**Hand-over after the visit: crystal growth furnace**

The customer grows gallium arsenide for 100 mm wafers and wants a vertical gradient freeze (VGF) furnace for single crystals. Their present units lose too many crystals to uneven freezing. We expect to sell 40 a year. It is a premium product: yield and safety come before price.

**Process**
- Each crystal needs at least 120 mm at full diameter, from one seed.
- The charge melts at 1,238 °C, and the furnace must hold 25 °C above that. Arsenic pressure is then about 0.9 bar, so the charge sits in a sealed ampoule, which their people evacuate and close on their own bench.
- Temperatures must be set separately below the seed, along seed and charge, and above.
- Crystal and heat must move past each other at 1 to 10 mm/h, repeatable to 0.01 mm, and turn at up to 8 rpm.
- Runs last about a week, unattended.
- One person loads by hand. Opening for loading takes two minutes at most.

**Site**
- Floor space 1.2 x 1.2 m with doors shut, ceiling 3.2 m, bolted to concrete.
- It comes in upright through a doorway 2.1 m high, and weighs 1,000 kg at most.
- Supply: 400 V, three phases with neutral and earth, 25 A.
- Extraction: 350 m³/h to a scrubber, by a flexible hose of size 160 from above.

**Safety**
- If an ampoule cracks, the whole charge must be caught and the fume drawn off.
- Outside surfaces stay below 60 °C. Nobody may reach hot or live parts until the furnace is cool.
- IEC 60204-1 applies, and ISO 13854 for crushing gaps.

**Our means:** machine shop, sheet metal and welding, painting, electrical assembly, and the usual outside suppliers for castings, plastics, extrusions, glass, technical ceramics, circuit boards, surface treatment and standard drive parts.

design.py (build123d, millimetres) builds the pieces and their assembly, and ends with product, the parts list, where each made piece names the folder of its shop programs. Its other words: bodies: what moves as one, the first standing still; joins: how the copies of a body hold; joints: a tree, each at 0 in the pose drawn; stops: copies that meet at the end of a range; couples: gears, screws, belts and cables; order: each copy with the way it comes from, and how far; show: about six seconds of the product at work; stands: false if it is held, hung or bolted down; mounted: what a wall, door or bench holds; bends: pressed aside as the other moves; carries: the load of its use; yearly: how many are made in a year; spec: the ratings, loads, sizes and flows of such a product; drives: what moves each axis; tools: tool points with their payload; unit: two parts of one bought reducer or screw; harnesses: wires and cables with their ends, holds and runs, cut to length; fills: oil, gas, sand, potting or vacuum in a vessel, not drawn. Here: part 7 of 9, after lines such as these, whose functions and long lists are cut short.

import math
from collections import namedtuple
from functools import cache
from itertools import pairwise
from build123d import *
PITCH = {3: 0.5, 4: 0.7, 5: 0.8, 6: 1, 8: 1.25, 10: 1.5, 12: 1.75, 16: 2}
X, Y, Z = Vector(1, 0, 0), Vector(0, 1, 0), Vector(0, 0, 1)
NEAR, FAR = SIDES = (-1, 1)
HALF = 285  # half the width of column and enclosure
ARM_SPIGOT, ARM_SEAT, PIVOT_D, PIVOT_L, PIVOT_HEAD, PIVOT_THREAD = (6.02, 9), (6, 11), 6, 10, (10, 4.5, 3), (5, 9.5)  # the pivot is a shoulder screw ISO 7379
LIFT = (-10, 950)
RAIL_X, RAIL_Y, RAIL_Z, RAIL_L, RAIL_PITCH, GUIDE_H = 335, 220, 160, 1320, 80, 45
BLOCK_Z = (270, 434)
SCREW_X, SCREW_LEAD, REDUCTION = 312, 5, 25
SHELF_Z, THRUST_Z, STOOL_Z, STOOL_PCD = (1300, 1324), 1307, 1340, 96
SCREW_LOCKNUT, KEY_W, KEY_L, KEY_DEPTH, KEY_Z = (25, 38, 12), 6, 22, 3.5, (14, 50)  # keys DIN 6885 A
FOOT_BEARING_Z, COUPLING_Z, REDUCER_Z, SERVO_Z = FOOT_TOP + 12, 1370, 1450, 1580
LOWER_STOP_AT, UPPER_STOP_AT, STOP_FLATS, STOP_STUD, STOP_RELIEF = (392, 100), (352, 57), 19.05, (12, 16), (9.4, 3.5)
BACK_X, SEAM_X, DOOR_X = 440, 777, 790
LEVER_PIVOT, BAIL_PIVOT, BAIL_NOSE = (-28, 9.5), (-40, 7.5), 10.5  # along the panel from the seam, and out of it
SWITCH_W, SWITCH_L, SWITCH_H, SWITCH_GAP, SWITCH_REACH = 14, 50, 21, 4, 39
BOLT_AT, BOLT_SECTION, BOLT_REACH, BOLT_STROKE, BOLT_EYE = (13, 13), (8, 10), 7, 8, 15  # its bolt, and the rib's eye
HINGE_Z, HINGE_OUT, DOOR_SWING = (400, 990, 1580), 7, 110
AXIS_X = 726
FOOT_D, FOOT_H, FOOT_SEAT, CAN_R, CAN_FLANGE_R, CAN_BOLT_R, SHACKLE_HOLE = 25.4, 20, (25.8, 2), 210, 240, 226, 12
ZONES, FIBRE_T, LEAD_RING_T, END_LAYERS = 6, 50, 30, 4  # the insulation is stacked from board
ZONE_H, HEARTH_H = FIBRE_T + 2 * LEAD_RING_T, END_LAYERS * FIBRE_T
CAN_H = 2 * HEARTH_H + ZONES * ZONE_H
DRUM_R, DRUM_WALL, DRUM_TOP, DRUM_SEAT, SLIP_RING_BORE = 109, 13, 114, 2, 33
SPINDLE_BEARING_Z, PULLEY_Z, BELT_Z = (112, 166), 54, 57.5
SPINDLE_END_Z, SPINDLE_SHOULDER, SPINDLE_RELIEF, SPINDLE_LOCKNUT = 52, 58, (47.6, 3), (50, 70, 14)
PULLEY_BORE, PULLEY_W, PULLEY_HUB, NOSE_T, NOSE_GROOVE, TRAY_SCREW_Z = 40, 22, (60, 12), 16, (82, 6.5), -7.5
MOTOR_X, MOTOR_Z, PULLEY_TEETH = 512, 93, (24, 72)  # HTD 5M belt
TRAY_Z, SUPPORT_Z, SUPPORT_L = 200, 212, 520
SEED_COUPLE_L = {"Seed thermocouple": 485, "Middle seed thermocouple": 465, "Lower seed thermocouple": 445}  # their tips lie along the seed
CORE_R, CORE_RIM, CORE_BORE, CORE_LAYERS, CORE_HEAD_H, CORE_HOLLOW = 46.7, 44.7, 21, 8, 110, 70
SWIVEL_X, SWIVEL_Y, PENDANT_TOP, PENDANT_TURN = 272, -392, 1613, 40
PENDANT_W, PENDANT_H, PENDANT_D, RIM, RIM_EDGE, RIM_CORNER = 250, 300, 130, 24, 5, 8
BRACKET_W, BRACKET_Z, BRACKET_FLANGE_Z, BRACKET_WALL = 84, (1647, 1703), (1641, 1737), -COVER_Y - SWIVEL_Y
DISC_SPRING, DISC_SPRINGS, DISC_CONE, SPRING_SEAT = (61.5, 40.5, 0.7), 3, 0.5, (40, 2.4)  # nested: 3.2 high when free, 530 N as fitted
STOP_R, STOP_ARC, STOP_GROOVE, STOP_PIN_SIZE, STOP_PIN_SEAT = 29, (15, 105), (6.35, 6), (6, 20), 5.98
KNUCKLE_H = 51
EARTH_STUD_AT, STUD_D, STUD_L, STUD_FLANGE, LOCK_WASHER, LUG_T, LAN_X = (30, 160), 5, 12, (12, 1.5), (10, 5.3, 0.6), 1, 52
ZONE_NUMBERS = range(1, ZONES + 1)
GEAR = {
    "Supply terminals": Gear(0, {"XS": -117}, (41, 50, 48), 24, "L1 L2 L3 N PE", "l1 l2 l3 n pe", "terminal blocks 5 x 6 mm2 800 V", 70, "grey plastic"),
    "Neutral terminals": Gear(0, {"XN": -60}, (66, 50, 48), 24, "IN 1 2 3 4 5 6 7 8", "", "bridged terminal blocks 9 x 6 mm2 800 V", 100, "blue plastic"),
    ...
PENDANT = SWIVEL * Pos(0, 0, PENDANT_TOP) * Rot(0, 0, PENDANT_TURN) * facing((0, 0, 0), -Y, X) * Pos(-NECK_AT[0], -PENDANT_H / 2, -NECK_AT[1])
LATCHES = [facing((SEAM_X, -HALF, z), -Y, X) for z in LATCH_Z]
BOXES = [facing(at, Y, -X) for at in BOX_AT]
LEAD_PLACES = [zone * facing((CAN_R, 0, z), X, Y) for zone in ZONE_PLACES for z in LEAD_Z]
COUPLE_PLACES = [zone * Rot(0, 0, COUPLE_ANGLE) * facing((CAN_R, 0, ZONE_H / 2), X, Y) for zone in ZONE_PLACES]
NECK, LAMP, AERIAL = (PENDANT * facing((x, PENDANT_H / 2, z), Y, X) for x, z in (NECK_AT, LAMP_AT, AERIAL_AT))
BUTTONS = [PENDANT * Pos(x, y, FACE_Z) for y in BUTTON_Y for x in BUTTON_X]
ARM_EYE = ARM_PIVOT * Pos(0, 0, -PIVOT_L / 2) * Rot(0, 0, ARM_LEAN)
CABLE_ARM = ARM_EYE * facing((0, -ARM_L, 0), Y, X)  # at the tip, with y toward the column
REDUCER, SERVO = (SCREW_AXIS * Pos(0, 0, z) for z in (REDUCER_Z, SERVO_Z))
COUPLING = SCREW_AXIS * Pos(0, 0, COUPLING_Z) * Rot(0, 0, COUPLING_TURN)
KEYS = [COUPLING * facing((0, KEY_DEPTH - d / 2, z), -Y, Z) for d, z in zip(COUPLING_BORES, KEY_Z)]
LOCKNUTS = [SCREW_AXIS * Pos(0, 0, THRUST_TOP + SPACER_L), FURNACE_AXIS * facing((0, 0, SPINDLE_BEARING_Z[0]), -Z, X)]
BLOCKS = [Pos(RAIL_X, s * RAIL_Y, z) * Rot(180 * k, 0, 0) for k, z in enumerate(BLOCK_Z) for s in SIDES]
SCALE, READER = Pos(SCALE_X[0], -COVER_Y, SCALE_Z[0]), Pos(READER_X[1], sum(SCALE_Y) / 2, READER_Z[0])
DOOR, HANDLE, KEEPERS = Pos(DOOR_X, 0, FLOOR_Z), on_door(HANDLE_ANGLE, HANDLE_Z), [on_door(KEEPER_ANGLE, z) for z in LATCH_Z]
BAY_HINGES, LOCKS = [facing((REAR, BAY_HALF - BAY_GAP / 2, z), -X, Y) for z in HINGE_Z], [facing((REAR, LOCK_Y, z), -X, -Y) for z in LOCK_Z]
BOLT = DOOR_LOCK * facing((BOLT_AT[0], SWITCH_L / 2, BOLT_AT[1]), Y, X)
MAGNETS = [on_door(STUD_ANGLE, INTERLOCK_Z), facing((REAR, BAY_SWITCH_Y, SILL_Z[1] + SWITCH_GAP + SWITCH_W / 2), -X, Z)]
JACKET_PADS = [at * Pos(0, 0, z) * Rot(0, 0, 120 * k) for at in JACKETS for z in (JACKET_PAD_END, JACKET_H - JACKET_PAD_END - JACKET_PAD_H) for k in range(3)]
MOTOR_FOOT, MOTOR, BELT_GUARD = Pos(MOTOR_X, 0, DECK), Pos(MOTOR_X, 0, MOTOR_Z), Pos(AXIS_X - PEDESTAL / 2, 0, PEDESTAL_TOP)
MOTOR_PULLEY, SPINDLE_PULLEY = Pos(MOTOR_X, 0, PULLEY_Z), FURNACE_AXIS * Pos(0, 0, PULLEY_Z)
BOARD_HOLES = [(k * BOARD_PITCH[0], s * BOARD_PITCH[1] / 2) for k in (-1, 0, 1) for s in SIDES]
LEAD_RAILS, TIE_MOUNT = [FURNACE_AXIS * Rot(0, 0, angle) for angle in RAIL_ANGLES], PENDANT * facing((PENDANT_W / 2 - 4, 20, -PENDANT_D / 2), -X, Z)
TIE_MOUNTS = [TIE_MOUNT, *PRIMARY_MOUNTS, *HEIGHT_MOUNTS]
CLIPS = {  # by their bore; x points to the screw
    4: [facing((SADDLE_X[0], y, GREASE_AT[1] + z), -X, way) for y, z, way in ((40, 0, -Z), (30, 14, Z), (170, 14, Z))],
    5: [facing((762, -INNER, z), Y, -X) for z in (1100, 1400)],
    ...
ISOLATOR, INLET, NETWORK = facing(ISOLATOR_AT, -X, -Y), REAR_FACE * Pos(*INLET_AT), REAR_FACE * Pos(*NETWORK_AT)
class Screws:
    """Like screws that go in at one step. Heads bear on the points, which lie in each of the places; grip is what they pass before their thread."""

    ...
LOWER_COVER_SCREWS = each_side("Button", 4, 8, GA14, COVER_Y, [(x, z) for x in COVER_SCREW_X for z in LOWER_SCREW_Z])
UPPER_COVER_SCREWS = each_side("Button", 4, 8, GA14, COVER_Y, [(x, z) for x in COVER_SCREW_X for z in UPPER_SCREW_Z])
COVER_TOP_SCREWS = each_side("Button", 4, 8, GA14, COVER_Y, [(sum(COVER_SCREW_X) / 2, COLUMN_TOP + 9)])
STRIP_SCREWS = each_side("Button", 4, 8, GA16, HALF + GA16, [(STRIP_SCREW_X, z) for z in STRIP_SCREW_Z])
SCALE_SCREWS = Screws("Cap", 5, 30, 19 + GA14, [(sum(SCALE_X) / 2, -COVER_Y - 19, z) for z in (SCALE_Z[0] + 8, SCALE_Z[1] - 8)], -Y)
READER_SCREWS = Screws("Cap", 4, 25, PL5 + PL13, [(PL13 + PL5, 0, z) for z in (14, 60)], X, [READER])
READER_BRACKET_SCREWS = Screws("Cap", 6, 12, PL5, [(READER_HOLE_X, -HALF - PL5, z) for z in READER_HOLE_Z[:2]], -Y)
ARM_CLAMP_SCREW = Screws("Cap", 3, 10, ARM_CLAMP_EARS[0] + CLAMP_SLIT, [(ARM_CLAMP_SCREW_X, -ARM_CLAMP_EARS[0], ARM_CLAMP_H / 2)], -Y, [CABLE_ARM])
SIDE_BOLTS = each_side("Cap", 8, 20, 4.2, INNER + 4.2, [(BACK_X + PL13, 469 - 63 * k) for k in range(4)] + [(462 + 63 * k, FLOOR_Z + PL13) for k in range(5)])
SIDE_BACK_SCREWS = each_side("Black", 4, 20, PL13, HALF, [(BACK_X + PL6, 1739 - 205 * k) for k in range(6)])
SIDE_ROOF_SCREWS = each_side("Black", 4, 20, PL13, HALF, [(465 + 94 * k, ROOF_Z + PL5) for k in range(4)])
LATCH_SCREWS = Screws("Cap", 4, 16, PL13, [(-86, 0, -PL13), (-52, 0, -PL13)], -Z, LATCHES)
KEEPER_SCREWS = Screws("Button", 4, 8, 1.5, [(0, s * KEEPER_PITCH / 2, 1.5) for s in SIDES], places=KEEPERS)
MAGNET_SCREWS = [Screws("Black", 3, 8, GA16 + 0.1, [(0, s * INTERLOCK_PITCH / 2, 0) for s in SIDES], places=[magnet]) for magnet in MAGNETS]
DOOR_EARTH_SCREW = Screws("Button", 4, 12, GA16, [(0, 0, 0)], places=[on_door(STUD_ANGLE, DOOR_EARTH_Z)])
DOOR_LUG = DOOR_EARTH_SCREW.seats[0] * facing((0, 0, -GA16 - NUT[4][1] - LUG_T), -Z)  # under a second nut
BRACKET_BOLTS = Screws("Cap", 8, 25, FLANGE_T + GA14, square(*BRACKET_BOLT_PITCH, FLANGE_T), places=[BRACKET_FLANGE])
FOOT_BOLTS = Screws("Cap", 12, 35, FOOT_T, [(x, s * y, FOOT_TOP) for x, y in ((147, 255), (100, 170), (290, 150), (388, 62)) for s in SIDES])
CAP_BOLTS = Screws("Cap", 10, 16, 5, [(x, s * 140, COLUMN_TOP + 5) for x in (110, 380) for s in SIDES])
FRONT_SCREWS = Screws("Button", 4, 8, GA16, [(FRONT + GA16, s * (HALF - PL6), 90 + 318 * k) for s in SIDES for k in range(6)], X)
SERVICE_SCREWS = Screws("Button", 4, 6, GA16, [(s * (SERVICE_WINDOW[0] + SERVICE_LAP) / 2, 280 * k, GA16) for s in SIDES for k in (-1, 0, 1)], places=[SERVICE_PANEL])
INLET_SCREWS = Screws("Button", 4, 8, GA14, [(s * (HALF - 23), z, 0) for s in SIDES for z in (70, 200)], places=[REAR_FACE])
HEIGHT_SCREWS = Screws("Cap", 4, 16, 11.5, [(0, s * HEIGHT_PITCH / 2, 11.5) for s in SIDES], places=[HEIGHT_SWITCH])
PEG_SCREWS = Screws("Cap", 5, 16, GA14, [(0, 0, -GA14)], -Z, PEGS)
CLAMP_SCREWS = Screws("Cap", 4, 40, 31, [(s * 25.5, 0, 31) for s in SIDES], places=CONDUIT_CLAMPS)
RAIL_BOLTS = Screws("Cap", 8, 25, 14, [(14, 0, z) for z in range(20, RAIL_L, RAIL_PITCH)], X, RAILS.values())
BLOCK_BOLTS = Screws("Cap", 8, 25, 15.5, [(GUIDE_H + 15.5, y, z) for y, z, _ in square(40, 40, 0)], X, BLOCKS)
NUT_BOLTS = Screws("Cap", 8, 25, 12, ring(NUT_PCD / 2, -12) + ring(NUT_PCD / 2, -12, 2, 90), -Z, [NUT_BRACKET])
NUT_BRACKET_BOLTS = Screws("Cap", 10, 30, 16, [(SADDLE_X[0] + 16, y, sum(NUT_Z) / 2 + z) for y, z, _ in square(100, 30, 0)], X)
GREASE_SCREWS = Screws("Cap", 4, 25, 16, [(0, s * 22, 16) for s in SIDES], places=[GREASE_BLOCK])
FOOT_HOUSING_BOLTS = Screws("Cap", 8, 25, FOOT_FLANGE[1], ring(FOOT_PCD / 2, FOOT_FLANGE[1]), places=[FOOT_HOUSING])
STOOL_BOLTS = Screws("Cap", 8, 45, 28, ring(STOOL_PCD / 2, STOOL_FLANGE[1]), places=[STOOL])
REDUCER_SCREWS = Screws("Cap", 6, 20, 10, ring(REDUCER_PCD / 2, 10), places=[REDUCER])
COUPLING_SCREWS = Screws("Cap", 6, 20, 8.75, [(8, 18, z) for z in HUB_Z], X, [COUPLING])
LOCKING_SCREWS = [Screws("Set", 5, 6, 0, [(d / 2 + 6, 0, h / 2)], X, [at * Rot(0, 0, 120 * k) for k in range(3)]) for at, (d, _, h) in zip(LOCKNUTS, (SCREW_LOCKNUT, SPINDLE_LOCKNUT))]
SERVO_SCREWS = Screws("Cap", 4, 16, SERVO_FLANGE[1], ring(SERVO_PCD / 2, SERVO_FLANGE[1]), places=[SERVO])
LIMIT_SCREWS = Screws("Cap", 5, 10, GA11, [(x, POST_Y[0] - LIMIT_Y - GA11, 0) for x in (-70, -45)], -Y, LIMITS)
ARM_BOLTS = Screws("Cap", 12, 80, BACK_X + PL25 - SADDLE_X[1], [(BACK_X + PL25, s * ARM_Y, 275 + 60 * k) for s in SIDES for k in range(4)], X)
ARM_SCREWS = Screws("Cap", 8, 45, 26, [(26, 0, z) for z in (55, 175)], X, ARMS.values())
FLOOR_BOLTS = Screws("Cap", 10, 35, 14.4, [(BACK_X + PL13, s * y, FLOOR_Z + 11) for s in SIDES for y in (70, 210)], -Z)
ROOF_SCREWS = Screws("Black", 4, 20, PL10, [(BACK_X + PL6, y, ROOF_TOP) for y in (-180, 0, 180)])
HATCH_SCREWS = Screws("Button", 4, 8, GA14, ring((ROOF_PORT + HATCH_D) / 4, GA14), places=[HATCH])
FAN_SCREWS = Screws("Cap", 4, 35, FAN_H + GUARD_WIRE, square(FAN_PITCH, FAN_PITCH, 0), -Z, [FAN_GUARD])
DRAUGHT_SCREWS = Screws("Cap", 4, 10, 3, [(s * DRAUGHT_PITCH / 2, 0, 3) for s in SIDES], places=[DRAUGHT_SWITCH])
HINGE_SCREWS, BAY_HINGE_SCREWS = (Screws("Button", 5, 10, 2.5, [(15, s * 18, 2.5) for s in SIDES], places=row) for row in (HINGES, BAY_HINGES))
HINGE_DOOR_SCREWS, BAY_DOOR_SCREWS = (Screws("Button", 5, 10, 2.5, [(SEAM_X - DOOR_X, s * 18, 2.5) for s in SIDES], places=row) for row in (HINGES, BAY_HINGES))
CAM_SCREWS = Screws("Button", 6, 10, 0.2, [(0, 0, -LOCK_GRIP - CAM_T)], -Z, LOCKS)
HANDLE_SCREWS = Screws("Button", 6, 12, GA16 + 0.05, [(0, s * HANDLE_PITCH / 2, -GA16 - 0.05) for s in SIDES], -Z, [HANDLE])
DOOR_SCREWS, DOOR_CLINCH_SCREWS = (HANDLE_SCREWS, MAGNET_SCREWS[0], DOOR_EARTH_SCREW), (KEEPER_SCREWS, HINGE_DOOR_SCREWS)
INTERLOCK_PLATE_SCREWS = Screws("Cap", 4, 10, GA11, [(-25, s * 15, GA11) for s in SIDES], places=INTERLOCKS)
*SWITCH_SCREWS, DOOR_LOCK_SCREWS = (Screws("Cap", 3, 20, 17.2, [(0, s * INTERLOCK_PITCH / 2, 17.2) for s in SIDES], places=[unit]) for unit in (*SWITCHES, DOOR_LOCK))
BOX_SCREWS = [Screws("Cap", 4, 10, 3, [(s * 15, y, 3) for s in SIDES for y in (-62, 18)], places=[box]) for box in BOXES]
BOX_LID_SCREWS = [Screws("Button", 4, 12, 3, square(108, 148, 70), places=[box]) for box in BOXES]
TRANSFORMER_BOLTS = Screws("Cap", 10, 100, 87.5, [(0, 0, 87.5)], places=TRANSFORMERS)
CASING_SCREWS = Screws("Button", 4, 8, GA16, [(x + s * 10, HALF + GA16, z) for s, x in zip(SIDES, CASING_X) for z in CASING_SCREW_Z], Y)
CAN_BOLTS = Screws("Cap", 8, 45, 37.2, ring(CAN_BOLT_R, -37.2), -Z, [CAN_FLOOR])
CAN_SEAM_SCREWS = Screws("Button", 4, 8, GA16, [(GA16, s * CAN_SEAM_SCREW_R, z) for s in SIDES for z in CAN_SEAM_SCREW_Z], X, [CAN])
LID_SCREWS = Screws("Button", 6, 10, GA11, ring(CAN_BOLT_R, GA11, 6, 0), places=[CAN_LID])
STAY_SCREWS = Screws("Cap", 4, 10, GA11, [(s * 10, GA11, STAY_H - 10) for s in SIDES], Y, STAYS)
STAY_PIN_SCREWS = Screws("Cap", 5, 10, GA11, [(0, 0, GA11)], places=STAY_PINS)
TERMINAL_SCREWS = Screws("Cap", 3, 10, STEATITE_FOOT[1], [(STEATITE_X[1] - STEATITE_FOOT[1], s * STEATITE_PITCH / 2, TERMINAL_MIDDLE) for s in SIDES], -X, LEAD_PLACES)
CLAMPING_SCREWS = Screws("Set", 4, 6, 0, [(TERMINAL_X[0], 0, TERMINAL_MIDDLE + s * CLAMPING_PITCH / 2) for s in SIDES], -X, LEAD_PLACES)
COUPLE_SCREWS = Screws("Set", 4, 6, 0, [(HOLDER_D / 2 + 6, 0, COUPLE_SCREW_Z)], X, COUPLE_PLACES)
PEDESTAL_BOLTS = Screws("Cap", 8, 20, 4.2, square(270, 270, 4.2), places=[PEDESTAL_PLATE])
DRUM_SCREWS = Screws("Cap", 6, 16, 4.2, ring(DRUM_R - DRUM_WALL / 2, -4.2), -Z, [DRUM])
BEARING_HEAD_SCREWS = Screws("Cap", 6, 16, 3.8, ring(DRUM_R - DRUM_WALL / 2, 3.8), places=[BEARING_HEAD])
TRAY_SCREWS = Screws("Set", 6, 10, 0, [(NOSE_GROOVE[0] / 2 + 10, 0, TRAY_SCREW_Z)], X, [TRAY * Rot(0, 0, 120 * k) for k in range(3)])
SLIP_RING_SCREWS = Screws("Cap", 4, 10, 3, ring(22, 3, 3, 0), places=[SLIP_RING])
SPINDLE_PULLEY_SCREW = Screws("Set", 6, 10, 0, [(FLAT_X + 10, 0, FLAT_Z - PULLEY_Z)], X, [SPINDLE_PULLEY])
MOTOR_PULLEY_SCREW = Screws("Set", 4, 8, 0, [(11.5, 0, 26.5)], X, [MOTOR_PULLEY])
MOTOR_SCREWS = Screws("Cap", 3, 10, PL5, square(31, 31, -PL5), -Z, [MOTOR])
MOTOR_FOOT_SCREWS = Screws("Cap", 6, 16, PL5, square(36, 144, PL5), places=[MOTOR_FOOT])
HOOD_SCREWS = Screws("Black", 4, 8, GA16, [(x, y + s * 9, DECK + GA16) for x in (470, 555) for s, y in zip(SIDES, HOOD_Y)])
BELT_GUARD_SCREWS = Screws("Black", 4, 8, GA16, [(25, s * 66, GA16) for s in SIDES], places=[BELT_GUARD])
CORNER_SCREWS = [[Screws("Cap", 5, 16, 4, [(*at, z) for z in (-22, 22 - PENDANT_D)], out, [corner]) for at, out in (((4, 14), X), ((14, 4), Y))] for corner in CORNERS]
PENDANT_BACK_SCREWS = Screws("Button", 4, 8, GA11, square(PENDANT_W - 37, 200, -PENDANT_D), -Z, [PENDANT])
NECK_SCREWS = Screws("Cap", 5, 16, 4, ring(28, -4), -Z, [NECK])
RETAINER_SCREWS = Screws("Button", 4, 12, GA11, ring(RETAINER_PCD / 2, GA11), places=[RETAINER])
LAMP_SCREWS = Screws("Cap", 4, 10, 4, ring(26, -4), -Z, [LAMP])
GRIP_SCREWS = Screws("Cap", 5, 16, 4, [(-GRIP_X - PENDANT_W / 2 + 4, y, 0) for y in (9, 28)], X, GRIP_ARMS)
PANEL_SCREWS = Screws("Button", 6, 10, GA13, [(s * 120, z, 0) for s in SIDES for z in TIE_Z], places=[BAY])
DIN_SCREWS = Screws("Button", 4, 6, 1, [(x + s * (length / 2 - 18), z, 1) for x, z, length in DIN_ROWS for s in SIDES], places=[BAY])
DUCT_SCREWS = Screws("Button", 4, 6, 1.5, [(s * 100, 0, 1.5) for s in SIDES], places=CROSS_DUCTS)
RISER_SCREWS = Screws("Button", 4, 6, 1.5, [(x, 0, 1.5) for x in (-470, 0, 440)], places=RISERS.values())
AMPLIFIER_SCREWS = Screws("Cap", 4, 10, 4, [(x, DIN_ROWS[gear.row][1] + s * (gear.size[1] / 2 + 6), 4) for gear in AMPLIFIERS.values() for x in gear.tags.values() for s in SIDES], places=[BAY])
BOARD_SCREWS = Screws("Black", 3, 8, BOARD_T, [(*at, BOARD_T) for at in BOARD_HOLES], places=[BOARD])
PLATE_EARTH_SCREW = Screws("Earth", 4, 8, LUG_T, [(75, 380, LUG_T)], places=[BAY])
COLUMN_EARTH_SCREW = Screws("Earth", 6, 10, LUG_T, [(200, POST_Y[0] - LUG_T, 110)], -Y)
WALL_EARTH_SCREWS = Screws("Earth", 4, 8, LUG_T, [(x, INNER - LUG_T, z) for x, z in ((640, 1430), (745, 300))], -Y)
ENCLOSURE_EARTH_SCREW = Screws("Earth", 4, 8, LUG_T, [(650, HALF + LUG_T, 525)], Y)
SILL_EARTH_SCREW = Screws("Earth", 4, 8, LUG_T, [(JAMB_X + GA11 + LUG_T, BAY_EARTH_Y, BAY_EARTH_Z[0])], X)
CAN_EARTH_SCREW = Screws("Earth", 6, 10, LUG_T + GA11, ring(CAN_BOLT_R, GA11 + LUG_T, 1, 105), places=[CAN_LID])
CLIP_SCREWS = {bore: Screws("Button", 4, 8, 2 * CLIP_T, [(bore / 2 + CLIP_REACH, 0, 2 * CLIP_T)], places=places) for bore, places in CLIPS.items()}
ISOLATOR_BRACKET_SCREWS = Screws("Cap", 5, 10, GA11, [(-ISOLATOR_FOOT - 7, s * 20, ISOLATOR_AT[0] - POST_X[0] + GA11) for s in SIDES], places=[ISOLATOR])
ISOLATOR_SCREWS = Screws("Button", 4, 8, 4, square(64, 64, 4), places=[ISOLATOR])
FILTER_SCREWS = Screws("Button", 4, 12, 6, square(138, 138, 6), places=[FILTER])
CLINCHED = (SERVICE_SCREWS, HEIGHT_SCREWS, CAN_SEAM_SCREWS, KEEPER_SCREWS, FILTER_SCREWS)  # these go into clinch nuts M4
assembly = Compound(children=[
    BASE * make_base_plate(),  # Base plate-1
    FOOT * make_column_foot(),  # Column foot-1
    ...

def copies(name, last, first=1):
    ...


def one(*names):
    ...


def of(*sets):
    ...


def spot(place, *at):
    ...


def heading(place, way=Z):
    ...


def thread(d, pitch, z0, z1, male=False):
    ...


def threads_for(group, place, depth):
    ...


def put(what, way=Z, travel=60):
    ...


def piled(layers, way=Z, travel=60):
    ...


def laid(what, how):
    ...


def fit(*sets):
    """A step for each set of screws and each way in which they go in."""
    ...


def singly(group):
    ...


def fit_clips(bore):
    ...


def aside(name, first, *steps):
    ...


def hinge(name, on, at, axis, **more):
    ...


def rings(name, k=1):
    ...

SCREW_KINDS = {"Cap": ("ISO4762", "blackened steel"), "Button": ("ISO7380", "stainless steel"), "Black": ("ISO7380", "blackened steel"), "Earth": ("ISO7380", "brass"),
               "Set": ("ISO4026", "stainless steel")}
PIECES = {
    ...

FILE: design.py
    **{group.name: {"bought": f"{SCREW_KINDS[group.kind][0]} M{group.d}x{group.length}", "finish": SCREW_KINDS[group.kind][1]} for group in Screws.sets},
}
for piece in ("Circlip", "Disc spring"):
    PIECES[piece]["flexible"] = True
for piece in ("Seed", "Charge", "Boron oxide"):
    PIECES[piece]["prop"] = True
for piece, listed in {
    "Guide block": threads_for(BLOCK_BOLTS, BLOCKS[0], 12)[:4],
    "Ball screw": [thread(25, 1.5, STOOL_Z + 11, COUPLING_Z - 4, male=True)],
    "Screw locknut": [thread(25, 1.5, 0, SCREW_LOCKNUT[2]), *threads_for(LOCKING_SCREWS[0], LOCKNUTS[0], 5.5)],
    "Coupling": threads_for(COUPLING_SCREWS, COUPLING, 14),
    "Spindle": [thread(SPINDLE_LOCKNUT[0], 1.5, PULLEY_Z + PULLEY_W + PULLEY_HUB[1] - TRAY_Z, SPINDLE_BEARING_Z[0] - TRAY_Z, male=True)],
    "Spindle locknut": [thread(50, 1.5, 0, SPINDLE_LOCKNUT[2]), *threads_for(LOCKING_SCREWS[1], LOCKNUTS[1], 5.5)],
    "Earth stud": [thread(STUD_D, PITCH[STUD_D], STUD_FLANGE[1], STUD_L, male=True)],
    **dict.fromkeys(("Lower stop", "Upper stop"), [thread(STOP_STUD[0], PITCH[STOP_STUD[0]], -STOP_RELIEF[1], -STOP_STUD[1], male=True)]),
    "Reducer case": threads_for(SERVO_SCREWS, REDUCER, 12),
    "Limit switch": [thread(12, 1, -17, 33, male=True)],
    "Scale reader": threads_for(READER_SCREWS, READER, 10),
    "Latch base": threads_for(LATCH_SCREWS, LATCHES[0], 4)[:2],
    "Door handle": threads_for(HANDLE_SCREWS, HANDLE, 13),
    "Door magnet": threads_for(MAGNET_SCREWS[0], MAGNETS[0], 9),
    "Terminal box": threads_for(BOX_LID_SCREWS[0], BOXES[0], 12),
    "Heater terminal": threads_for(CLAMPING_SCREWS, LEAD_PLACES[0], 6)[:2],
    "Spindle pulley": threads_for(SPINDLE_PULLEY_SCREW, SPINDLE_PULLEY, 9),
    "Motor pulley": threads_for(MOTOR_PULLEY_SCREW, MOTOR_PULLEY, 7.5),
    "Gear motor case": threads_for(MOTOR_SCREWS, MOTOR, 8),
    "Lamp base": threads_for(LAMP_SCREWS, LAMP, 9),
    "Arm pivot": [thread(PIVOT_THREAD[0], PITCH[PIVOT_THREAD[0]], -PIVOT_L, -PIVOT_L - PIVOT_THREAD[1], male=True)],
    "Aerial": [thread(6, 1, 0, -8, male=True)],
    "Stop body": [thread(22, 1, 0, -16, male=True)],
    "Button body": [thread(22, 1, 0, -16, male=True)],
    "Network socket": [thread(22, 1, 0, -16, male=True)],
    "Lock housing": [thread(22, 1, 0, -18, male=True)],
    "Lock spindle": threads_for(CAM_SCREWS, LOCKS[0], 12)[:1],
    "Panel nut": [thread(22, 1, 0, 5)],
    "Supply gland": [thread(32, 1.5, 0, -12, male=True)],
    "Gland nut": [thread(32, 1.5, 0, 6)],
}.items():
    PIECES[piece]["threads"] = listed


def bolted_arm(k):
    """A saddle arm with the bolts that run through it."""
    return [f"Saddle arm-{k + 1}", *[bolt for bolts in (ARM_BOLTS, ARM_SCREWS) for bolt, seat in zip(bolts.copies, bolts.seats) if seat.position.Y * SIDES[k] > 0]]


BUTTON_CAPS = dict(zip(("emergency stop", "heat on", "raise", "reset", "heat off", "lower"), one("Stop mushroom") + copies("Green button", 3) + copies("Red button", 2)))
BUTTON_BODIES = one("Stop body") + copies("Button body", 5)
RAIL_COPIES = [*copies("DIN rail", 3), "Short DIN rail-1", "DIN rail-4", "Top DIN rail-1"]
GEAR_ON_RAILS = [(copy, RAIL_COPIES[gear.row]) for name, gear in GEAR.items() for copy in copies(name, len(gear.tags))]
DUCT_COPIES = one("Main duct") + copies("Cross duct", 4)
DUCT_COVERS = {**dict(zip([*copies("Cross duct cover", 3), "Short duct cover-1", "Cross duct cover-4"], DUCT_COPIES)), "Signal duct cover-1": "Signal duct-1",
               "Lower duct cover-1": "Power duct-1", "Upper duct cover-1": "Power duct-1"}
HEARTH_LAYERS, CROWN_LAYERS = copies("End insulator", END_LAYERS), copies("End insulator", 2 * END_LAYERS, END_LAYERS + 1)
PLUG_LAYERS, CORE_STACK = one("Plug cap") + copies("Plug disc", END_LAYERS), copies("Core disc", CORE_LAYERS) + one("Core head")
SEED_COUPLE_COPIES, HEATER_TERMINALS = one(*SEED_COUPLE_L), copies("Heater terminal", 2 * ZONES)
CLINCH_NUT_OF = dict(zip(of(*CLINCHED), copies("Clinch nut", len(of(*CLINCHED)))))
CLINCH_NUTS, SEAM_NUTS, KEEPER_NUTS, FILTER_NUTS = (
    [CLINCH_NUT_OF[screw] for screw in of(*sets)] for sets in ((SERVICE_SCREWS, HEIGHT_SCREWS), (CAN_SEAM_SCREWS,), (KEEPER_SCREWS,), (FILTER_SCREWS,)))
HINGE_NUTS, BAY_HINGE_NUTS = copies("Hinge clinch nut", 6), copies("Hinge clinch nut", 12, 7)
ZONE_RINGS = {k: [f"Lead insulator-{2 * k - 1}", f"Couple insulator-{k}", f"Lead insulator-{2 * k}"] for k in ZONE_NUMBERS}
*WALL_BUSH_COPIES, BOX_BUSH = copies("Cable bush", ZONES + 1)
PRIMARY_MOUNT_COPIES, (*COVER_MOUNTS, POST_MOUNT) = copies("Tie mount", ZONES + 1, 2), copies("Tie mount", len(TIE_MOUNTS), ZONES + 2)
CARRIED_CLIPS = (4, 5, 8, 12, 14)
OUT, ACROSS = heading(PENDANT), heading(PENDANT, X)
IN, LEFT = heading(PENDANT, -Z), heading(PENDANT, -X)

BODIES = {
    "frame": one("Base plate"),
    "carriage": [
        *one("Saddle", "Nut bracket", "Ball nut", "Grease distributor", "Scale reader", "Reader spacer", "Reader bracket", "Enclosure floor", "Enclosure roof", "Roof hatch", "Lower back plate",
             "Upper back plate", "Near side plate", "Far side plate", "Door lock case", "Door switch", "Canister", "Canister front", "Canister floor", "Canister ring", "Canister lid"),
        "Hearth collar-1", *HEARTH_LAYERS, *CROWN_LAYERS, *PLUG_LAYERS, *copies("Lead insulator", 2 * ZONES), *copies("Canister stay", 2), *copies("Stay pin", 2),
        *one("Exhaust spigot", "Draught switch", "Door strip", "Terminal rail", "Safety edge", "Transformer cover", "Cover top", "Cover bottom"),
        *copies("Interlock plate", 2), *WALL_BUSH_COPIES, BOX_BUSH, *PRIMARY_MOUNT_COPIES,
        "Terminal box-2", "Terminal box lid-2", *copies("Guide block", 4), *copies("Saddle arm", 2), *copies("Latch base", 3), *copies("Hinge fixed leaf", 3),
        *copies("Canister foot", 4), *copies("Lead rail", 2), *SEAM_NUTS, *[copy for bore in CARRIED_CLIPS for copy in copies(f"Clip {bore}", len(CLIPS[bore]))],
        *copies("Liner tube", 2), *copies("Lead bush", 2 * ZONES), *copies("Steatite block", 2 * ZONES), *HEATER_TERMINALS,
        *[copy for name in ("Heater former", "Couple insulator", "Heating spiral", "Thermocouple boss", "Zone thermocouple", "Thermocouple holder", "Heater transformer") for copy in copies(name, ZONES)],
        *of(BLOCK_BOLTS, GREASE_SCREWS, NUT_BOLTS, NUT_BRACKET_BOLTS, ARM_BOLTS, ARM_SCREWS, FLOOR_BOLTS, ROOF_SCREWS, HATCH_SCREWS, DRAUGHT_SCREWS, READER_SCREWS, READER_BRACKET_SCREWS,
            *SIDE_BOLTS.values(), *SIDE_BACK_SCREWS.values(), *SIDE_ROOF_SCREWS.values(), LATCH_SCREWS, HINGE_SCREWS, INTERLOCK_PLATE_SCREWS, SWITCH_SCREWS[0],
            BOX_SCREWS[1], BOX_LID_SCREWS[1], CAN_BOLTS, LID_SCREWS, TERMINAL_SCREWS, CLAMPING_SCREWS, COUPLE_SCREWS, WALL_EARTH_SCREWS, CAN_EARTH_SCREW,
            STAY_SCREWS, STAY_PIN_SCREWS, DOOR_LOCK_SCREWS, CAN_SEAM_SCREWS, TRANSFORMER_BOLTS, CASING_SCREWS, ENCLOSURE_EARTH_SCREW, *[CLIP_SCREWS[bore] for bore in CARRIED_CLIPS])],
    "lift screw": [*one("Ball screw", "Foot bearing inner", "Thrust spacer", "Screw locknut", "Coupling", "Reducer output"), *copies("Thrust bearing inner", 2),
                   *copies("Parallel key", 2), *of(COUPLING_SCREWS, LOCKING_SCREWS[0])],
    "lift motor": one("Servo shaft", "Reducer input"),
    "rotation": [
        *one("Spindle", "Spindle spacer", "Spindle locknut", "Spindle pulley", "Slip ring rotor", "Support tray", "Support tube", "Socket liner", "Cooling rod", "Ampoule",
             "Ampoule cap", "Crucible", "Seed", "Charge", "Boron oxide"), *CORE_STACK, *SEED_COUPLE_COPIES, *copies("Support jacket", 2),
        *copies("Spindle bearing inner", 2), *copies("Jacket pad", len(JACKET_PADS)), *of(TRAY_SCREWS, SPINDLE_PULLEY_SCREW, LOCKING_SCREWS[1])],
    "rotation motor": [*one("Gear motor shaft", "Motor pulley"), *of(MOTOR_PULLEY_SCREW)],
    "door": [
        *one("Door", "Door handle", "Door magnet"), *copies("Door rib", 3), *copies("Latch keeper", 3), *copies("Hinge door leaf", 3), *copies("Nut M4", 2), *KEEPER_NUTS, *HINGE_NUTS,
        *of(*DOOR_SCREWS, *DOOR_CLINCH_SCREWS)],
    "door bolt": one("Door lock bolt"),
    "bay door": [
        *one("Bay door", "Air filter"), "Door magnet-2", "Earth stud-2", "Lock washer-2", "Earth nut-2", *copies("Lock housing", 2), *copies("Panel nut", 9, 8), *copies("Hinge door leaf", 6, 4),
        *FILTER_NUTS, *BAY_HINGE_NUTS, *of(BAY_DOOR_SCREWS, FILTER_SCREWS, MAGNET_SCREWS[1])],
    **{f"bay lock {k}": [f"Lock spindle-{k}", f"Lock cam-{k}", screw] for k, screw in enumerate(CAM_SCREWS.copies, 1)},
    **{f"latch {k}": [f"Latch lever-{k}"] for k in (1, 2, 3)},
    **{f"bail {k}": [f"Latch bail-{k}"] for k in (1, 2, 3)},
    "pendant": [
        *one("Swivel neck", "Swivel retainer", "Stop pin", "Pendant top", "Pendant left", "Pendant bottom", "Pendant right", "Pendant face", "Pendant back", "Grip bar", "Screen case",
             "Screen glass", "Lamp base", "Aerial", "Tie mount", "Thrust washer"), *copies("Disc spring", DISC_SPRINGS),
        *copies("Swivel washer", 2), *copies("Pendant corner", 4), *copies("Grip arm", 2), *BUTTON_BODIES, *copies("Panel nut", 6),
        *of(*sum(CORNER_SCREWS, []), PENDANT_BACK_SCREWS, NECK_SCREWS, RETAINER_SCREWS, LAMP_SCREWS, GRIP_SCREWS)],
    "lamp": one("Lamp body", "Lamp lens"),
    "cable arm": [*one("Arm eye", "Cable arm", "Arm clamp"), *of(ARM_CLAMP_SCREW)],
    **{name: [cap] for name, cap in BUTTON_CAPS.items()},
    "isolator": one("Isolator knob"),
}

JOINS = [
    *[[post, end, "weld"] for post in one("Near main post", "Far main post", "Near rear post", "Far rear post", "Near edge plate", "Far edge plate") for end in one("Column foot", "Column head")],
    *[[member, post, "weld"] for member in copies("Cross tie", 3) + copies("Cable comb", 2) + one("Drive shelf") for post in one("Near main post", "Far main post")],
    *[[dowel, "Base plate-1", "press"] for dowel in copies("Dowel", 4)],
    ["Rail pad-1", "Near main post-1", "weld"], ["Rail pad-2", "Far main post-1", "weld"],
    ["Near edge plate-1", "Near main post-1", "weld"], ["Far edge plate-1", "Far main post-1", "weld"],
    *[[bar, post, "weld"] for jamb, post in zip(copies("Bay jamb", 2), one("Near rear post", "Far rear post")) for bar in (jamb, "Bay sill-1")],
    ["Bay lintel-1", "Column head-1", "weld"], *[["Bay seal-1", bar, "glue"] for bar in copies("Bay jamb", 2) + one("Bay lintel", "Bay sill")],
    *[[end, "Motor hood-1", "weld"] for end in one("Hood back", "Hood front")],
    *[[lip, "Front cover-1", "glue"] for lip in copies("Slot lip", 4)], *[[nut, "Front cover-1", "press"] for nut in CLINCH_NUTS],
    ["Exhaust spigot-1", "Roof hatch-1", "weld"], ["Pan neck-1", "Catch pan-1", "weld"], ["Door strip-1", "Near side plate-1", "glue"],
    *[[rivet, "Near upper cover-1", "stake"] for rivet in copies("Rivet", 4)],
    *[[rib, "Door-1", "weld"] for rib in copies("Door rib", 3)],
    *[[nut, "Door-1", "press"] for nut in KEEPER_NUTS + HINGE_NUTS], *[[nut, "Bay door-1", "press"] for nut in FILTER_NUTS + BAY_HINGE_NUTS],
    *[[piece, "Canister-1", "weld"] for piece in one("Canister floor", "Canister ring")], *[[nut, "Canister-1", "press"] for nut in SEAM_NUTS],
    *[[piece, "Canister front-1", "weld"] for piece in one("Terminal rail") + copies("Thermocouple boss", ZONES) + copies("Lead rail", 2)],
    *[[end, "Transformer cover-1", "weld"] for end in one("Cover top", "Cover bottom")], ["Safety edge-1", "Enclosure floor-1", "glue"],
    *[[bush, "Far side plate-1", "press"] for bush in WALL_BUSH_COPIES], [BOX_BUSH, "Terminal box-2", "press"], ["Blanking plug-1", "Terminal box-1", "press"],
    *[[mount, "Far side plate-1", "glue"] for mount in PRIMARY_MOUNT_COPIES], *[[mount, "Front cover-1", "glue"] for mount in COVER_MOUNTS], [POST_MOUNT, "Far main post-1", "glue"],
    *[[*layers, "rests"] for layers in pairwise(one("Pan liner", "Catch pan", "Pan mat", "Bearing head"))],
    *[[race, "Ball screw-1", "press"] for race in one("Foot bearing inner") + copies("Thrust bearing inner", 2)],
    *[[race, "Spindle-1", "press"] for race in copies("Spindle bearing inner", 2)],
    *[[race, "Bearing head-1", "press"] for race in copies("Spindle bearing outer", 2)],
    ["Coupling-1", "Ball screw-1", "clamp"], ["Coupling-1", "Reducer output-1", "clamp"], ["Reducer input-1", "Servo shaft-1", "clamp"],
    # In the hot zone, glue is refractory cement
    *[[f"Lead bush-{k + 1}", f"Lead insulator-{k + 1}", "glue"] for k in range(2 * ZONES)],
    *[[*layers, "glue"] for stack in (HEARTH_LAYERS, CROWN_LAYERS, PLUG_LAYERS, CORE_STACK, *ZONE_RINGS.values()) for layers in pairwise(stack)],
    *[[f"{piece}-{k}", f"Heater former-{k}", "glue"] for piece in ("Couple insulator", "Heating spiral") for k in ZONE_NUMBERS],
    *[[f"Zone thermocouple-{k}", f"Thermocouple holder-{k}", "glue"] for k in ZONE_NUMBERS],
    *[[couple, "Support tray-1", "glue"] for couple in SEED_COUPLE_COPIES], ["Socket liner-1", "Support tray-1", "glue"],
    *[[pad, f"Support jacket-{k // 6 + 1}", "glue"] for k, pad in enumerate(copies("Jacket pad", len(JACKET_PADS)))],
    ["Liner tube-1", "Canister floor-1", "rests"], ["Liner tube-2", "Liner tube-1", "rests"], ["Plug cap-1", "Canister lid-1", "rests"],
    *[[piece, "Support tray-1", "rests"] for piece in one("Support tube", "Support jacket", "Core disc", "Cooling rod")], ["Support jacket-2", "Support jacket-1", "rests"],
    ["Ampoule-1", "Support tube-1", "rests"], ["Crucible-1", "Ampoule-1", "rests"], ["Ampoule cap-1", "Ampoule-1", "weld"],
    ["Seed-1", "Crucible-1", "rests"], ["Charge-1", "Crucible-1", "rests"], ["Boron oxide-1", "Charge-1", "rests"],
    *[["Grip bar-1", arm, "press"] for arm in copies("Grip arm", 2)], ["Cable arm-1", "Arm eye-1", "press"], ["Arm clamp-1", "Cable arm-1", "clamp"],
    ["Screen case-1", "Pendant face-1", "snap"], ["Bracket cap-1", "Wall bracket-1", "snap"], ["Tie mount-1", "Pendant right-1", "glue"], ["Stop pin-1", "Swivel neck-1", "press"],
    *[[cover, trough, "clamp"] for cover, trough in DUCT_COVERS.items()], ["Earth stud-1", "Inlet panel-1", "weld"], ["Earth stud-2", "Bay door-1", "weld"],
    *[[unit, rail, "snap"] for unit, rail in GEAR_ON_RAILS],
    *[[standoff, "Mounting plate-1", "press"] for standoff in copies("Standoff", len(BOARD_HOLES))],
]

# A bail turns back in its lever as this rises; once it is out of the hook, it is swung clear
UNHOOKED, UNLATCHED = ({name: angle for k in (1, 2, 3) for name, angle in ((f"latch {k}", 60), (f"bail {k}", bail))} for bail in (-47, -150))
UNLOCKED = {"bay lock 1": 90, "bay lock 2": 90}
RELEASED = UNLATCHED | {"door bolt": BOLT_STROKE}
PENDANT_RANGE = [-PENDANT_TURN, STOP_ARC[1] - STOP_ARC[0] - PENDANT_TURN]
JOINTS = [
    {"name": "lift", "type": "slide", "on": "frame", "moves": "carriage", "at": [RAIL_X + 14, 0, sum(BLOCK_Z) / 2], "axis": list(Z), "range": list(LIFT)},
    hinge("lift screw", "frame", (SCREW_X, 0, THRUST_Z + 15), Z),
    hinge("lift motor", "frame", (SCREW_X, 0, SERVO_Z), Z),
    hinge("rotation", "frame", (AXIS_X, 0, DRUM_TOP), Z),
    hinge("rotation motor", "frame", (MOTOR_X, 0, MOTOR_Z), Z),
    hinge("door", "carriage", (SEAM_X, HALF + HINGE_OUT, HINGE_Z[1]), Z, range=[0, DOOR_SWING], after=RELEASED, holds_by="hand"),
    {"name": "door bolt", "type": "slide", "on": "carriage", "moves": "door bolt", "at": spot(BOLT, 0, 0, -SWITCH_L / 4), "axis": list(Z), "range": [0, BOLT_STROKE]},
    *[hinge(f"latch {k}", "carriage", spot(at, LEVER_PIVOT[0], 0, LEVER_PIVOT[1]), Z, range=[0, 100], after={f"bail {k}": -150}, holds_by="hand") for k, at in enumerate(LATCHES, 1)],
    *[hinge(f"bail {k}", f"latch {k}", spot(at, BAIL_PIVOT[0], 0, BAIL_PIVOT[1]), Z, slack=True) for k, at in enumerate(LATCHES, 1)],
    hinge("bay door", "frame", spot(BAY_HINGES[1], 0, 0, HINGE_OUT), -Z, range=[0, DOOR_SWING], after=UNLOCKED, holds_by="hand"),
    *[hinge(f"bay lock {k}", "bay door", spot(at, 0, 0, 0), -X, range=[0, 90], holds_by=[f"Lock spindle-{k}", f"Lock housing-{k}"]) for k, at in enumerate(LOCKS, 1)],
    hinge("pendant", "frame", (SWIVEL_X, SWIVEL_Y, BRACKET_Z[0] + 8), Z, range=PENDANT_RANGE, holds_by=["Swivel washer-2", "Wall bracket-1"]),
    hinge("lamp", "pendant", spot(LAMP, 0, 0, KNUCKLE_H), OUT, range=[0, 90], holds_by=one("Lamp body", "Lamp base")),
    *[{"name": name, "type": "slide", "on": "pendant", "moves": name, "at": spot(at, 0, 0, 0), "axis": IN, "range": [0, 4 if at is BUTTONS[0] else 3]} for name, at in zip(BUTTON_CAPS, BUTTONS)],
    hinge("cable arm", "frame", spot(ARM_EYE, 0, 0, 0), -Y, slack=True),
    hinge("isolator", "frame", spot(ISOLATOR, 0, 0, 0), -X, range=[0, 90], holds_by=one("Isolator knob", "Isolator case")),
]

TO_COUPLES = heading(COUPLE_PLACES[0])
FURNACE_RAISED = {copy: [0, 0, LIFT[1]] for body in ("carriage", "door", *RELEASED) for copy in BODIES[body]}
ORDER = [
    {"put": one("Base plate")}, put(copies("Dowel", 4)),
    aside("column", "Column foot-1",
          put(one("Near main post", "Far main post")), put(copies("Cross tie", 3) + copies("Cable comb", 2), -X, 100), put("Drive shelf-1", X, 100), put(copies("Rail pad", 2), X),
          put(one("Near rear post", "Far rear post")), put("Column head-1"), put("Near edge plate-1", -Y), put("Far edge plate-1", Y),
          put(one("Bay sill", "Bay lintel"), -X), put(copies("Bay jamb", 2), -X)),
    put("@column"), *singly(FOOT_BOLTS),
    put(copies("Conduit clamp", 2)), *singly(CLAMP_SCREWS), put(copies("Clip 10", len(CLIPS[10])), -X, 20), put(CLIP_SCREWS[10].copies, -X, 24),
    put(copies("Guide rail", 2), X, 100), *fit(RAIL_BOLTS),
    {"put": copies("Guide block", 2), "path": [[0, 0, 1280], [100, 0, 0]]}, {"put": copies("Guide block", 4, 3), "path": [[0, 0, 1120], [100, 0, 0]]},
    put("Foot housing-1", X, 160), *singly(FOOT_HOUSING_BOLTS), put("Preload washer-1"),
    # All three bearings are pressed onto the screw at the bench
    aside("screw", one("Ball screw", "Ball nut"),
          put("Nut bracket-1", Z, 1200), *fit(NUT_BOLTS), *piled(["Thrust housing-1", rings("Thrust bearing"), rings("Thrust bearing", 2), "Thrust spacer-1", "Screw locknut-1"], Z, 110),
          *fit(LOCKING_SCREWS[0]), put(rings("Foot bearing"), -Z, 25)),
    {"put": ["@screw"], "path": [[0, 0, 30], [160, 0, 0]]}, put("Circlip-1", Z, 30),
    put("Parallel key-1", heading(KEYS[0]), 30), *[{"put": [what], "path": [[0, 0, 110], [160, 0, 0]]} for what in one("Motor stool", "Coupling")],
    *singly(STOOL_BOLTS),

    aside("reducer", one("Reducer case", "Reducer output", "Reducer input"), put("Parallel key-2", heading(KEYS[1]))), put("@reducer", Z, 360), *fit(REDUCER_SCREWS),
    put(COUPLING_SCREWS.copies, heading(COUPLING, X)),
    put(one("Servo case", "Servo shaft"), Z, 220), *fit(SERVO_SCREWS),
    {"put": copies("Lower stop", 2), "path": [[0, 0, 20], [60, 0, 0]]}, {"put": copies("Upper stop", 2), "path": [[0, 0, -20], [100, 0, 0]]},
    *[step for k in (1, 2) for step in (
        aside(f"limit {k}", f"Limit switch-{k}", put(f"Switch nut-{k}", X), put(f"Limit bracket-{k}", X), put(f"Switch nut-{k + 2}", X)), put(f"@limit {k}", X, 160))],
    {"put": LIMIT_SCREWS.copies, "path": [[0, -16, 0], [0, 0, 50], [200, 0, 0]]},
    aside("saddle", "Saddle-1", put("Grease distributor-1", -X), *fit(GREASE_SCREWS), *fit_clips(4)),
    {"put": ["@saddle"], "path": [[4, 0, 0], [0, 0, 15], [60, 0, 0]]}, *fit(BLOCK_BOLTS, NUT_BRACKET_BOLTS), put(copies("Saddle arm", 2), X), *fit(ARM_SCREWS),
    aside("panel", "Mounting plate-1",
          put(copies("Standoff", len(BOARD_HOLES)), X, 15), put(RAIL_COPIES, -X), *fit(DIN_SCREWS),
          put(DUCT_COPIES, -X), put(one("Signal duct", "Power duct"), -X), *fit(DUCT_SCREWS, RISER_SCREWS),
          *[put([unit for unit, _ in GEAR_ON_RAILS[k::3]], -X, 130) for k in range(3)],
          put(one("Servo drive", "Stepper drive", "Zone board"), -X, 130), *fit(AMPLIFIER_SCREWS, BOARD_SCREWS, PLATE_EARTH_SCREW)),
    *[{"put": what, "path": [[25, 0, 0], [0, 0, 40], [-100, 0, 0]]} for what in (["Door switch-2"], of(SWITCH_SCREWS[1], SILL_EARTH_SCREW))],
    {"put": ["@panel"], "path": [[-50, 0, 0], [0, 0, 30], [-120, 0, 0]]}, *fit(PANEL_SCREWS, COLUMN_EARTH_SCREW),
    aside("cap", "Column cap-1", put("Fan-1", -Z), put("Finger guard-1", -Z), *fit(FAN_SCREWS)), put("@cap"), *fit(CAP_BOLTS),
    aside("front", "Front cover-1", put(CLINCH_NUTS, -X, 10), put(["Height switch-1", "Grommet-1", *COVER_MOUNTS], X), *fit(HEIGHT_SCREWS)),
    put(POST_MOUNT, -Y, 20), put("@front", X), *fit(FRONT_SCREWS), put(copies("Slot lip", 4), X), put("Service panel-1", X), *fit(SERVICE_SCREWS),
    aside("pedestal", "Pedestal plate-1",
          put(one("Slip ring stator", "Slip ring rotor")), *fit(SLIP_RING_SCREWS), *fit_clips(6), put("Pedestal drum-1"), *fit(DRUM_SCREWS)),
    put("@pedestal"), *fit(PEDESTAL_BOLTS),
    aside("spindle", "Spindle-1",
          put(rings("Spindle bearing", 2), -Z, 140), put("Bearing head-1", -Z, 140), put("Spindle spacer-1", -Z, 120), put(rings("Spindle bearing"), -Z, 90),
          put("Spindle locknut-1", -Z, 70), *singly(LOCKING_SCREWS[1]), put("Spindle pulley-1", -Z), *fit(SPINDLE_PULLEY_SCREW)),
    aside("turning drive", "Motor bracket-1", put(one("Gear motor case", "Gear motor shaft")), *fit(MOTOR_SCREWS), put("Motor pulley-1", -Z, 90), *fit(MOTOR_PULLEY_SCREW)),
    # The belt goes over the motor's pulley and through the gate into the empty drum; the spindle then comes down into its loop, its slot over the slip ring's pin
    put("@turning drive"), laid("Toothed belt-1", "threaded"), put("@spindle", Z, 110),
    *fit(BEARING_HEAD_SCREWS, MOTOR_FOOT_SCREWS), put("Belt guard-1", Z, 140), *fit(BELT_GUARD_SCREWS),
    aside("pan", "Catch pan-1", put("Pan neck-1"), put("Pan liner-1")), put("Pan mat-1", Z, 90), put("@pan", Z, 90),
    aside("hood", "Motor hood-1", put("Hood back-1", -X), put("Hood front-1", X)), put("@hood", Z, 190), *fit(HOOD_SCREWS),
    put("Near gap strip-1", -Y), put("Far gap strip-1", Y), *fit(*STRIP_SCREWS.values()),
    aside("enclosure", "Enclosure floor-1",
          put("Lower back plate-1"), *fit(FLOOR_BOLTS), put("Near side plate-1", -Y), put("Far side plate-1", Y), *fit(*SIDE_BOLTS.values()),
          put("Upper back plate-1", -X), *fit(*SIDE_BACK_SCREWS.values(), WALL_EARTH_SCREWS), *[step for bore in (5, 8, 12, 14) for step in fit_clips(bore)],
          put("Draught switch-1", -Y), *fit(DRAUGHT_SCREWS), put(copies("Interlock plate", 2), Y), *fit(INTERLOCK_PLATE_SCREWS),
          put("Door switch-1", Y), put(one("Door lock case", "Door lock bolt"), Y), *fit(SWITCH_SCREWS[0], DOOR_LOCK_SCREWS), put("Door strip-1", X), put("Safety edge-1", -Z)),
    {"put": ["@enclosure"], "path": [[0, 0, 20], [700, 0, 0]]}, *fit(ARM_BOLTS),
    # The enclosure is wired while it is empty
    put("Terminal box-2", Y), *fit(BOX_SCREWS[1]), put(BOX_BUSH), put(WALL_BUSH_COPIES + PRIMARY_MOUNT_COPIES, Y),
    aside("furnace", "Canister floor-1",
          put("Canister-1"), put(SEAM_NUTS, -X, 10), put("Canister ring-1"), *piled(HEARTH_LAYERS, X, 2 * CAN_FLANGE_R),
          # Each zone is cemented, wound and dried on the bench, and slides into the open shell
          *[step for k, layers in ZONE_RINGS.items() for step in (
              aside(f"zone {k}", f"Heater former-{k}", *piled(layers, Z, ZONE_H), laid(f"Heating spiral-{k}", "wound"), put(copies("Lead bush", 2 * k, 2 * k - 1), X, 150)),
              put(f"@zone {k}", X, 2 * CAN_FLANGE_R))],
          *piled(CROWN_LAYERS, Z, HEARTH_H), put("Liner tube-1", Z, CAN_H), put("Liner tube-2", Z, CAN_H), put("Canister lid-1"), *fit(LID_SCREWS, CAN_EARTH_SCREW),
          aside("canister front", "Canister front-1",
                put(copies("Thermocouple boss", ZONES), TO_COUPLES), put("Terminal rail-1", X), *[put(f"Lead rail-{k}", heading(at, X)) for k, at in enumerate(LEAD_RAILS, 1)]),
          put("@canister front", X, 300), put(CAN_SEAM_SCREWS.copies, X, 300), *[put([f"Steatite block-{k}", terminal], X) for k, terminal in enumerate(HEATER_TERMINALS, 1)],
          *fit(TERMINAL_SCREWS, CLAMPING_SCREWS), *[put([f"Zone thermocouple-{k}", f"Thermocouple holder-{k}"], TO_COUPLES, 160) for k in ZONE_NUMBERS], *fit(COUPLE_SCREWS)),
    put(copies("Canister foot", 4) + one("Hearth collar")), put("@furnace", X, 600),
    *[{"put": bolts, "path": [[0, 0, -80], [0, 250 * s, 0]]} for s, bolts in ((FAR, CAN_BOLTS.copies[:2]), (NEAR, CAN_BOLTS.copies[2:]))],
    put(copies("Heater transformer", ZONES), Y), *fit(TRANSFORMER_BOLTS, ENCLOSURE_EARTH_SCREW),
    aside("transformer cover", "Transformer cover-1", put("Cover top-1"), put("Cover bottom-1", -Z)), put("@transformer cover", Y, 130), *fit(CASING_SCREWS),
    aside("plug", PLUG_LAYERS[0], *piled(PLUG_LAYERS[1:], -Z)), put("@plug", Z, 420),
    aside("lower cover", "Near lower cover-1", put(copies("Cable peg", 2), -Y), *fit(PEG_SCREWS)), put("@lower cover", -Y),
    aside("cable arm", "Arm eye-1", *piled(one("Cable arm", "Arm clamp"), heading(CABLE_ARM, -Z), 20), *fit(ARM_CLAMP_SCREW)), put("@cable arm", -Y), put("Arm pivot-1", -Y),
    aside("upper cover", "Near upper cover-1", put("Rating plate-1", -Y), put(copies("Rivet", 4), -Y, 10)), put("@upper cover", -Y),
    put(one("Far lower cover", "Far upper cover"), Y), *fit(*LOWER_COVER_SCREWS.values(), *UPPER_COVER_SCREWS.values(), *COVER_TOP_SCREWS.values()),
    put(one("Scale body", "Scale reader"), -Y), *fit(SCALE_SCREWS), put("Reader spacer-1", -Y), put("Reader bracket-1", -Y), *fit(READER_SCREWS, READER_BRACKET_SCREWS),
    put("Terminal box-1", Y), *fit(BOX_SCREWS[0]), put("Blanking plug-1"),
    put("Wall bracket-1", -Y), *singly(BRACKET_BOLTS),
    aside("pendant", "Pendant top-1",
          put(one("Swivel neck", "Aerial")), put(one("Lamp base", "Lamp body", "Lamp lens")), *fit(NECK_SCREWS, LAMP_SCREWS),
          put("Pendant corner-1", ACROSS), put("Pendant corner-2", LEFT), put(one("Pendant left", "Pendant right"), -Z), *fit(*CORNER_SCREWS[0], *CORNER_SCREWS[1]),
          aside("grip", "Grip bar-1", put("Grip arm-1", -Z), put("Grip arm-2")), put("@grip", LEFT), *fit(GRIP_SCREWS),
          put("Pendant face-1", -Z, PENDANT_H), put("Pendant bottom-1", -Z), put(copies("Pendant corner", 4, 3), -Z), *fit(*CORNER_SCREWS[2], *CORNER_SCREWS[3]),
          put(one("Screen case", "Screen glass"), OUT), *[put(list(unit), OUT) for unit in zip(BUTTON_BODIES, BUTTON_CAPS.values())], put(copies("Panel nut", 6), IN, PENDANT_D),
          put("Tie mount-1", LEFT, 20), put("Stop pin-1"), put("Swivel washer-1")),
    put("@pendant", -Z, 36), *piled(["Swivel washer-2", "Thrust washer-1", *copies("Disc spring", DISC_SPRINGS), "Swivel retainer-1"]), *fit(RETAINER_SCREWS),
    aside("door", "Door-1",
          put(HINGE_NUTS, -Y, 20), put(KEEPER_NUTS, heading(KEEPERS[0], -Z), 20),
          put(copies("Door rib", 3), Z, 1600), *[put([f"Hinge door leaf-{k}", f"Hinge fixed leaf-{k}"], Y) for k in (1, 2, 3)], put(copies("Latch keeper", 3), -Y),
          *fit(HINGE_DOOR_SCREWS, KEEPER_SCREWS, DOOR_EARTH_SCREW),
          put("Nut M4-1", heading(DOOR_LUG), 20), put("Door handle-1", -Y), put("Door magnet-1", Y), *singly(HANDLE_SCREWS), *fit(MAGNET_SCREWS[0]),
          put("Nut M4-2", heading(DOOR_LUG), 20)),
    put("@door", X, 320) | {"aside": {"Door lock bolt-1": [0, 0, BOLT_STROKE]}}, *fit(HINGE_SCREWS),
    *[put([f"Latch base-{k}", f"Latch lever-{k}", f"Latch bail-{k}"], -Y) for k in (1, 2, 3)],
    {"put": LATCH_SCREWS.copies, "path": [[0, 17, 0], [0, 0, 1500]]},
    *[step for k, s in enumerate(SIDES, 1) for step in (
        aside(f"stay {k}", f"Canister stay-{k}", put(f"Stay pin-{k}", -Z), put(STAY_PIN_SCREWS.copies[k - 1])),
        {"put": [f"@stay {k}"], "path": [[0, 0, 20], [0, -20 * s, 0], [0, 0, 450]]}, {"put": STAY_SCREWS.copies[2 * k - 2:2 * k], "path": [[0, -20 * s, 0], [0, 0, 450]]})],
    aside("roof", "Enclosure roof-1", aside("hatch", "Roof hatch-1", put("Exhaust spigot-1")), put("@hatch"), *fit(HATCH_SCREWS)),
    put("@roof"), *fit(ROOF_SCREWS, *SIDE_ROOF_SCREWS.values()),
    aside("inlet", "Inlet panel-1", *piled(one("Earth stud", "Lock washer", "Earth nut"), X),
          put(one("Supply gland", "Network socket"), -X), put(["Gland nut-1", "Panel nut-7"], X)),
    put("@inlet", -X, 80), *fit(INLET_SCREWS),
    put(list(DUCT_COVERS)[:5], -X, 100), put(list(DUCT_COVERS)[5:], -X, 100),
    put("Isolator bracket-1", -X, 100), *fit(ISOLATOR_BRACKET_SCREWS), put(one("Isolator case", "Isolator knob"), -X, 70), *fit(ISOLATOR_SCREWS),
    put("Pendant back-1", IN, 4), *fit(PENDANT_BACK_SCREWS), put("Bracket cap-1"),
    put(copies("Terminal box lid", 2), Y), *fit(*BOX_LID_SCREWS),
    aside("bay door", "Bay door-1", put(BAY_HINGE_NUTS + FILTER_NUTS, X, 20),
          *piled(["Earth stud-2", "Lock washer-2", "Earth nut-2"], X), *[put([f"Hinge door leaf-{k}", f"Hinge fixed leaf-{k}"], -X) for k in (4, 5, 6)], put("Air filter-1", -X),
          *fit(BAY_DOOR_SCREWS, FILTER_SCREWS), put("Door magnet-2", X), *fit(MAGNET_SCREWS[1]),
          *[put([f"Lock housing-{k}", f"Lock spindle-{k}"], -X) for k in (1, 2)], put(copies("Panel nut", 9, 8), X), put(copies("Lock cam", 2), X), *fit(CAM_SCREWS)),
    put("Bay seal-1", -X),
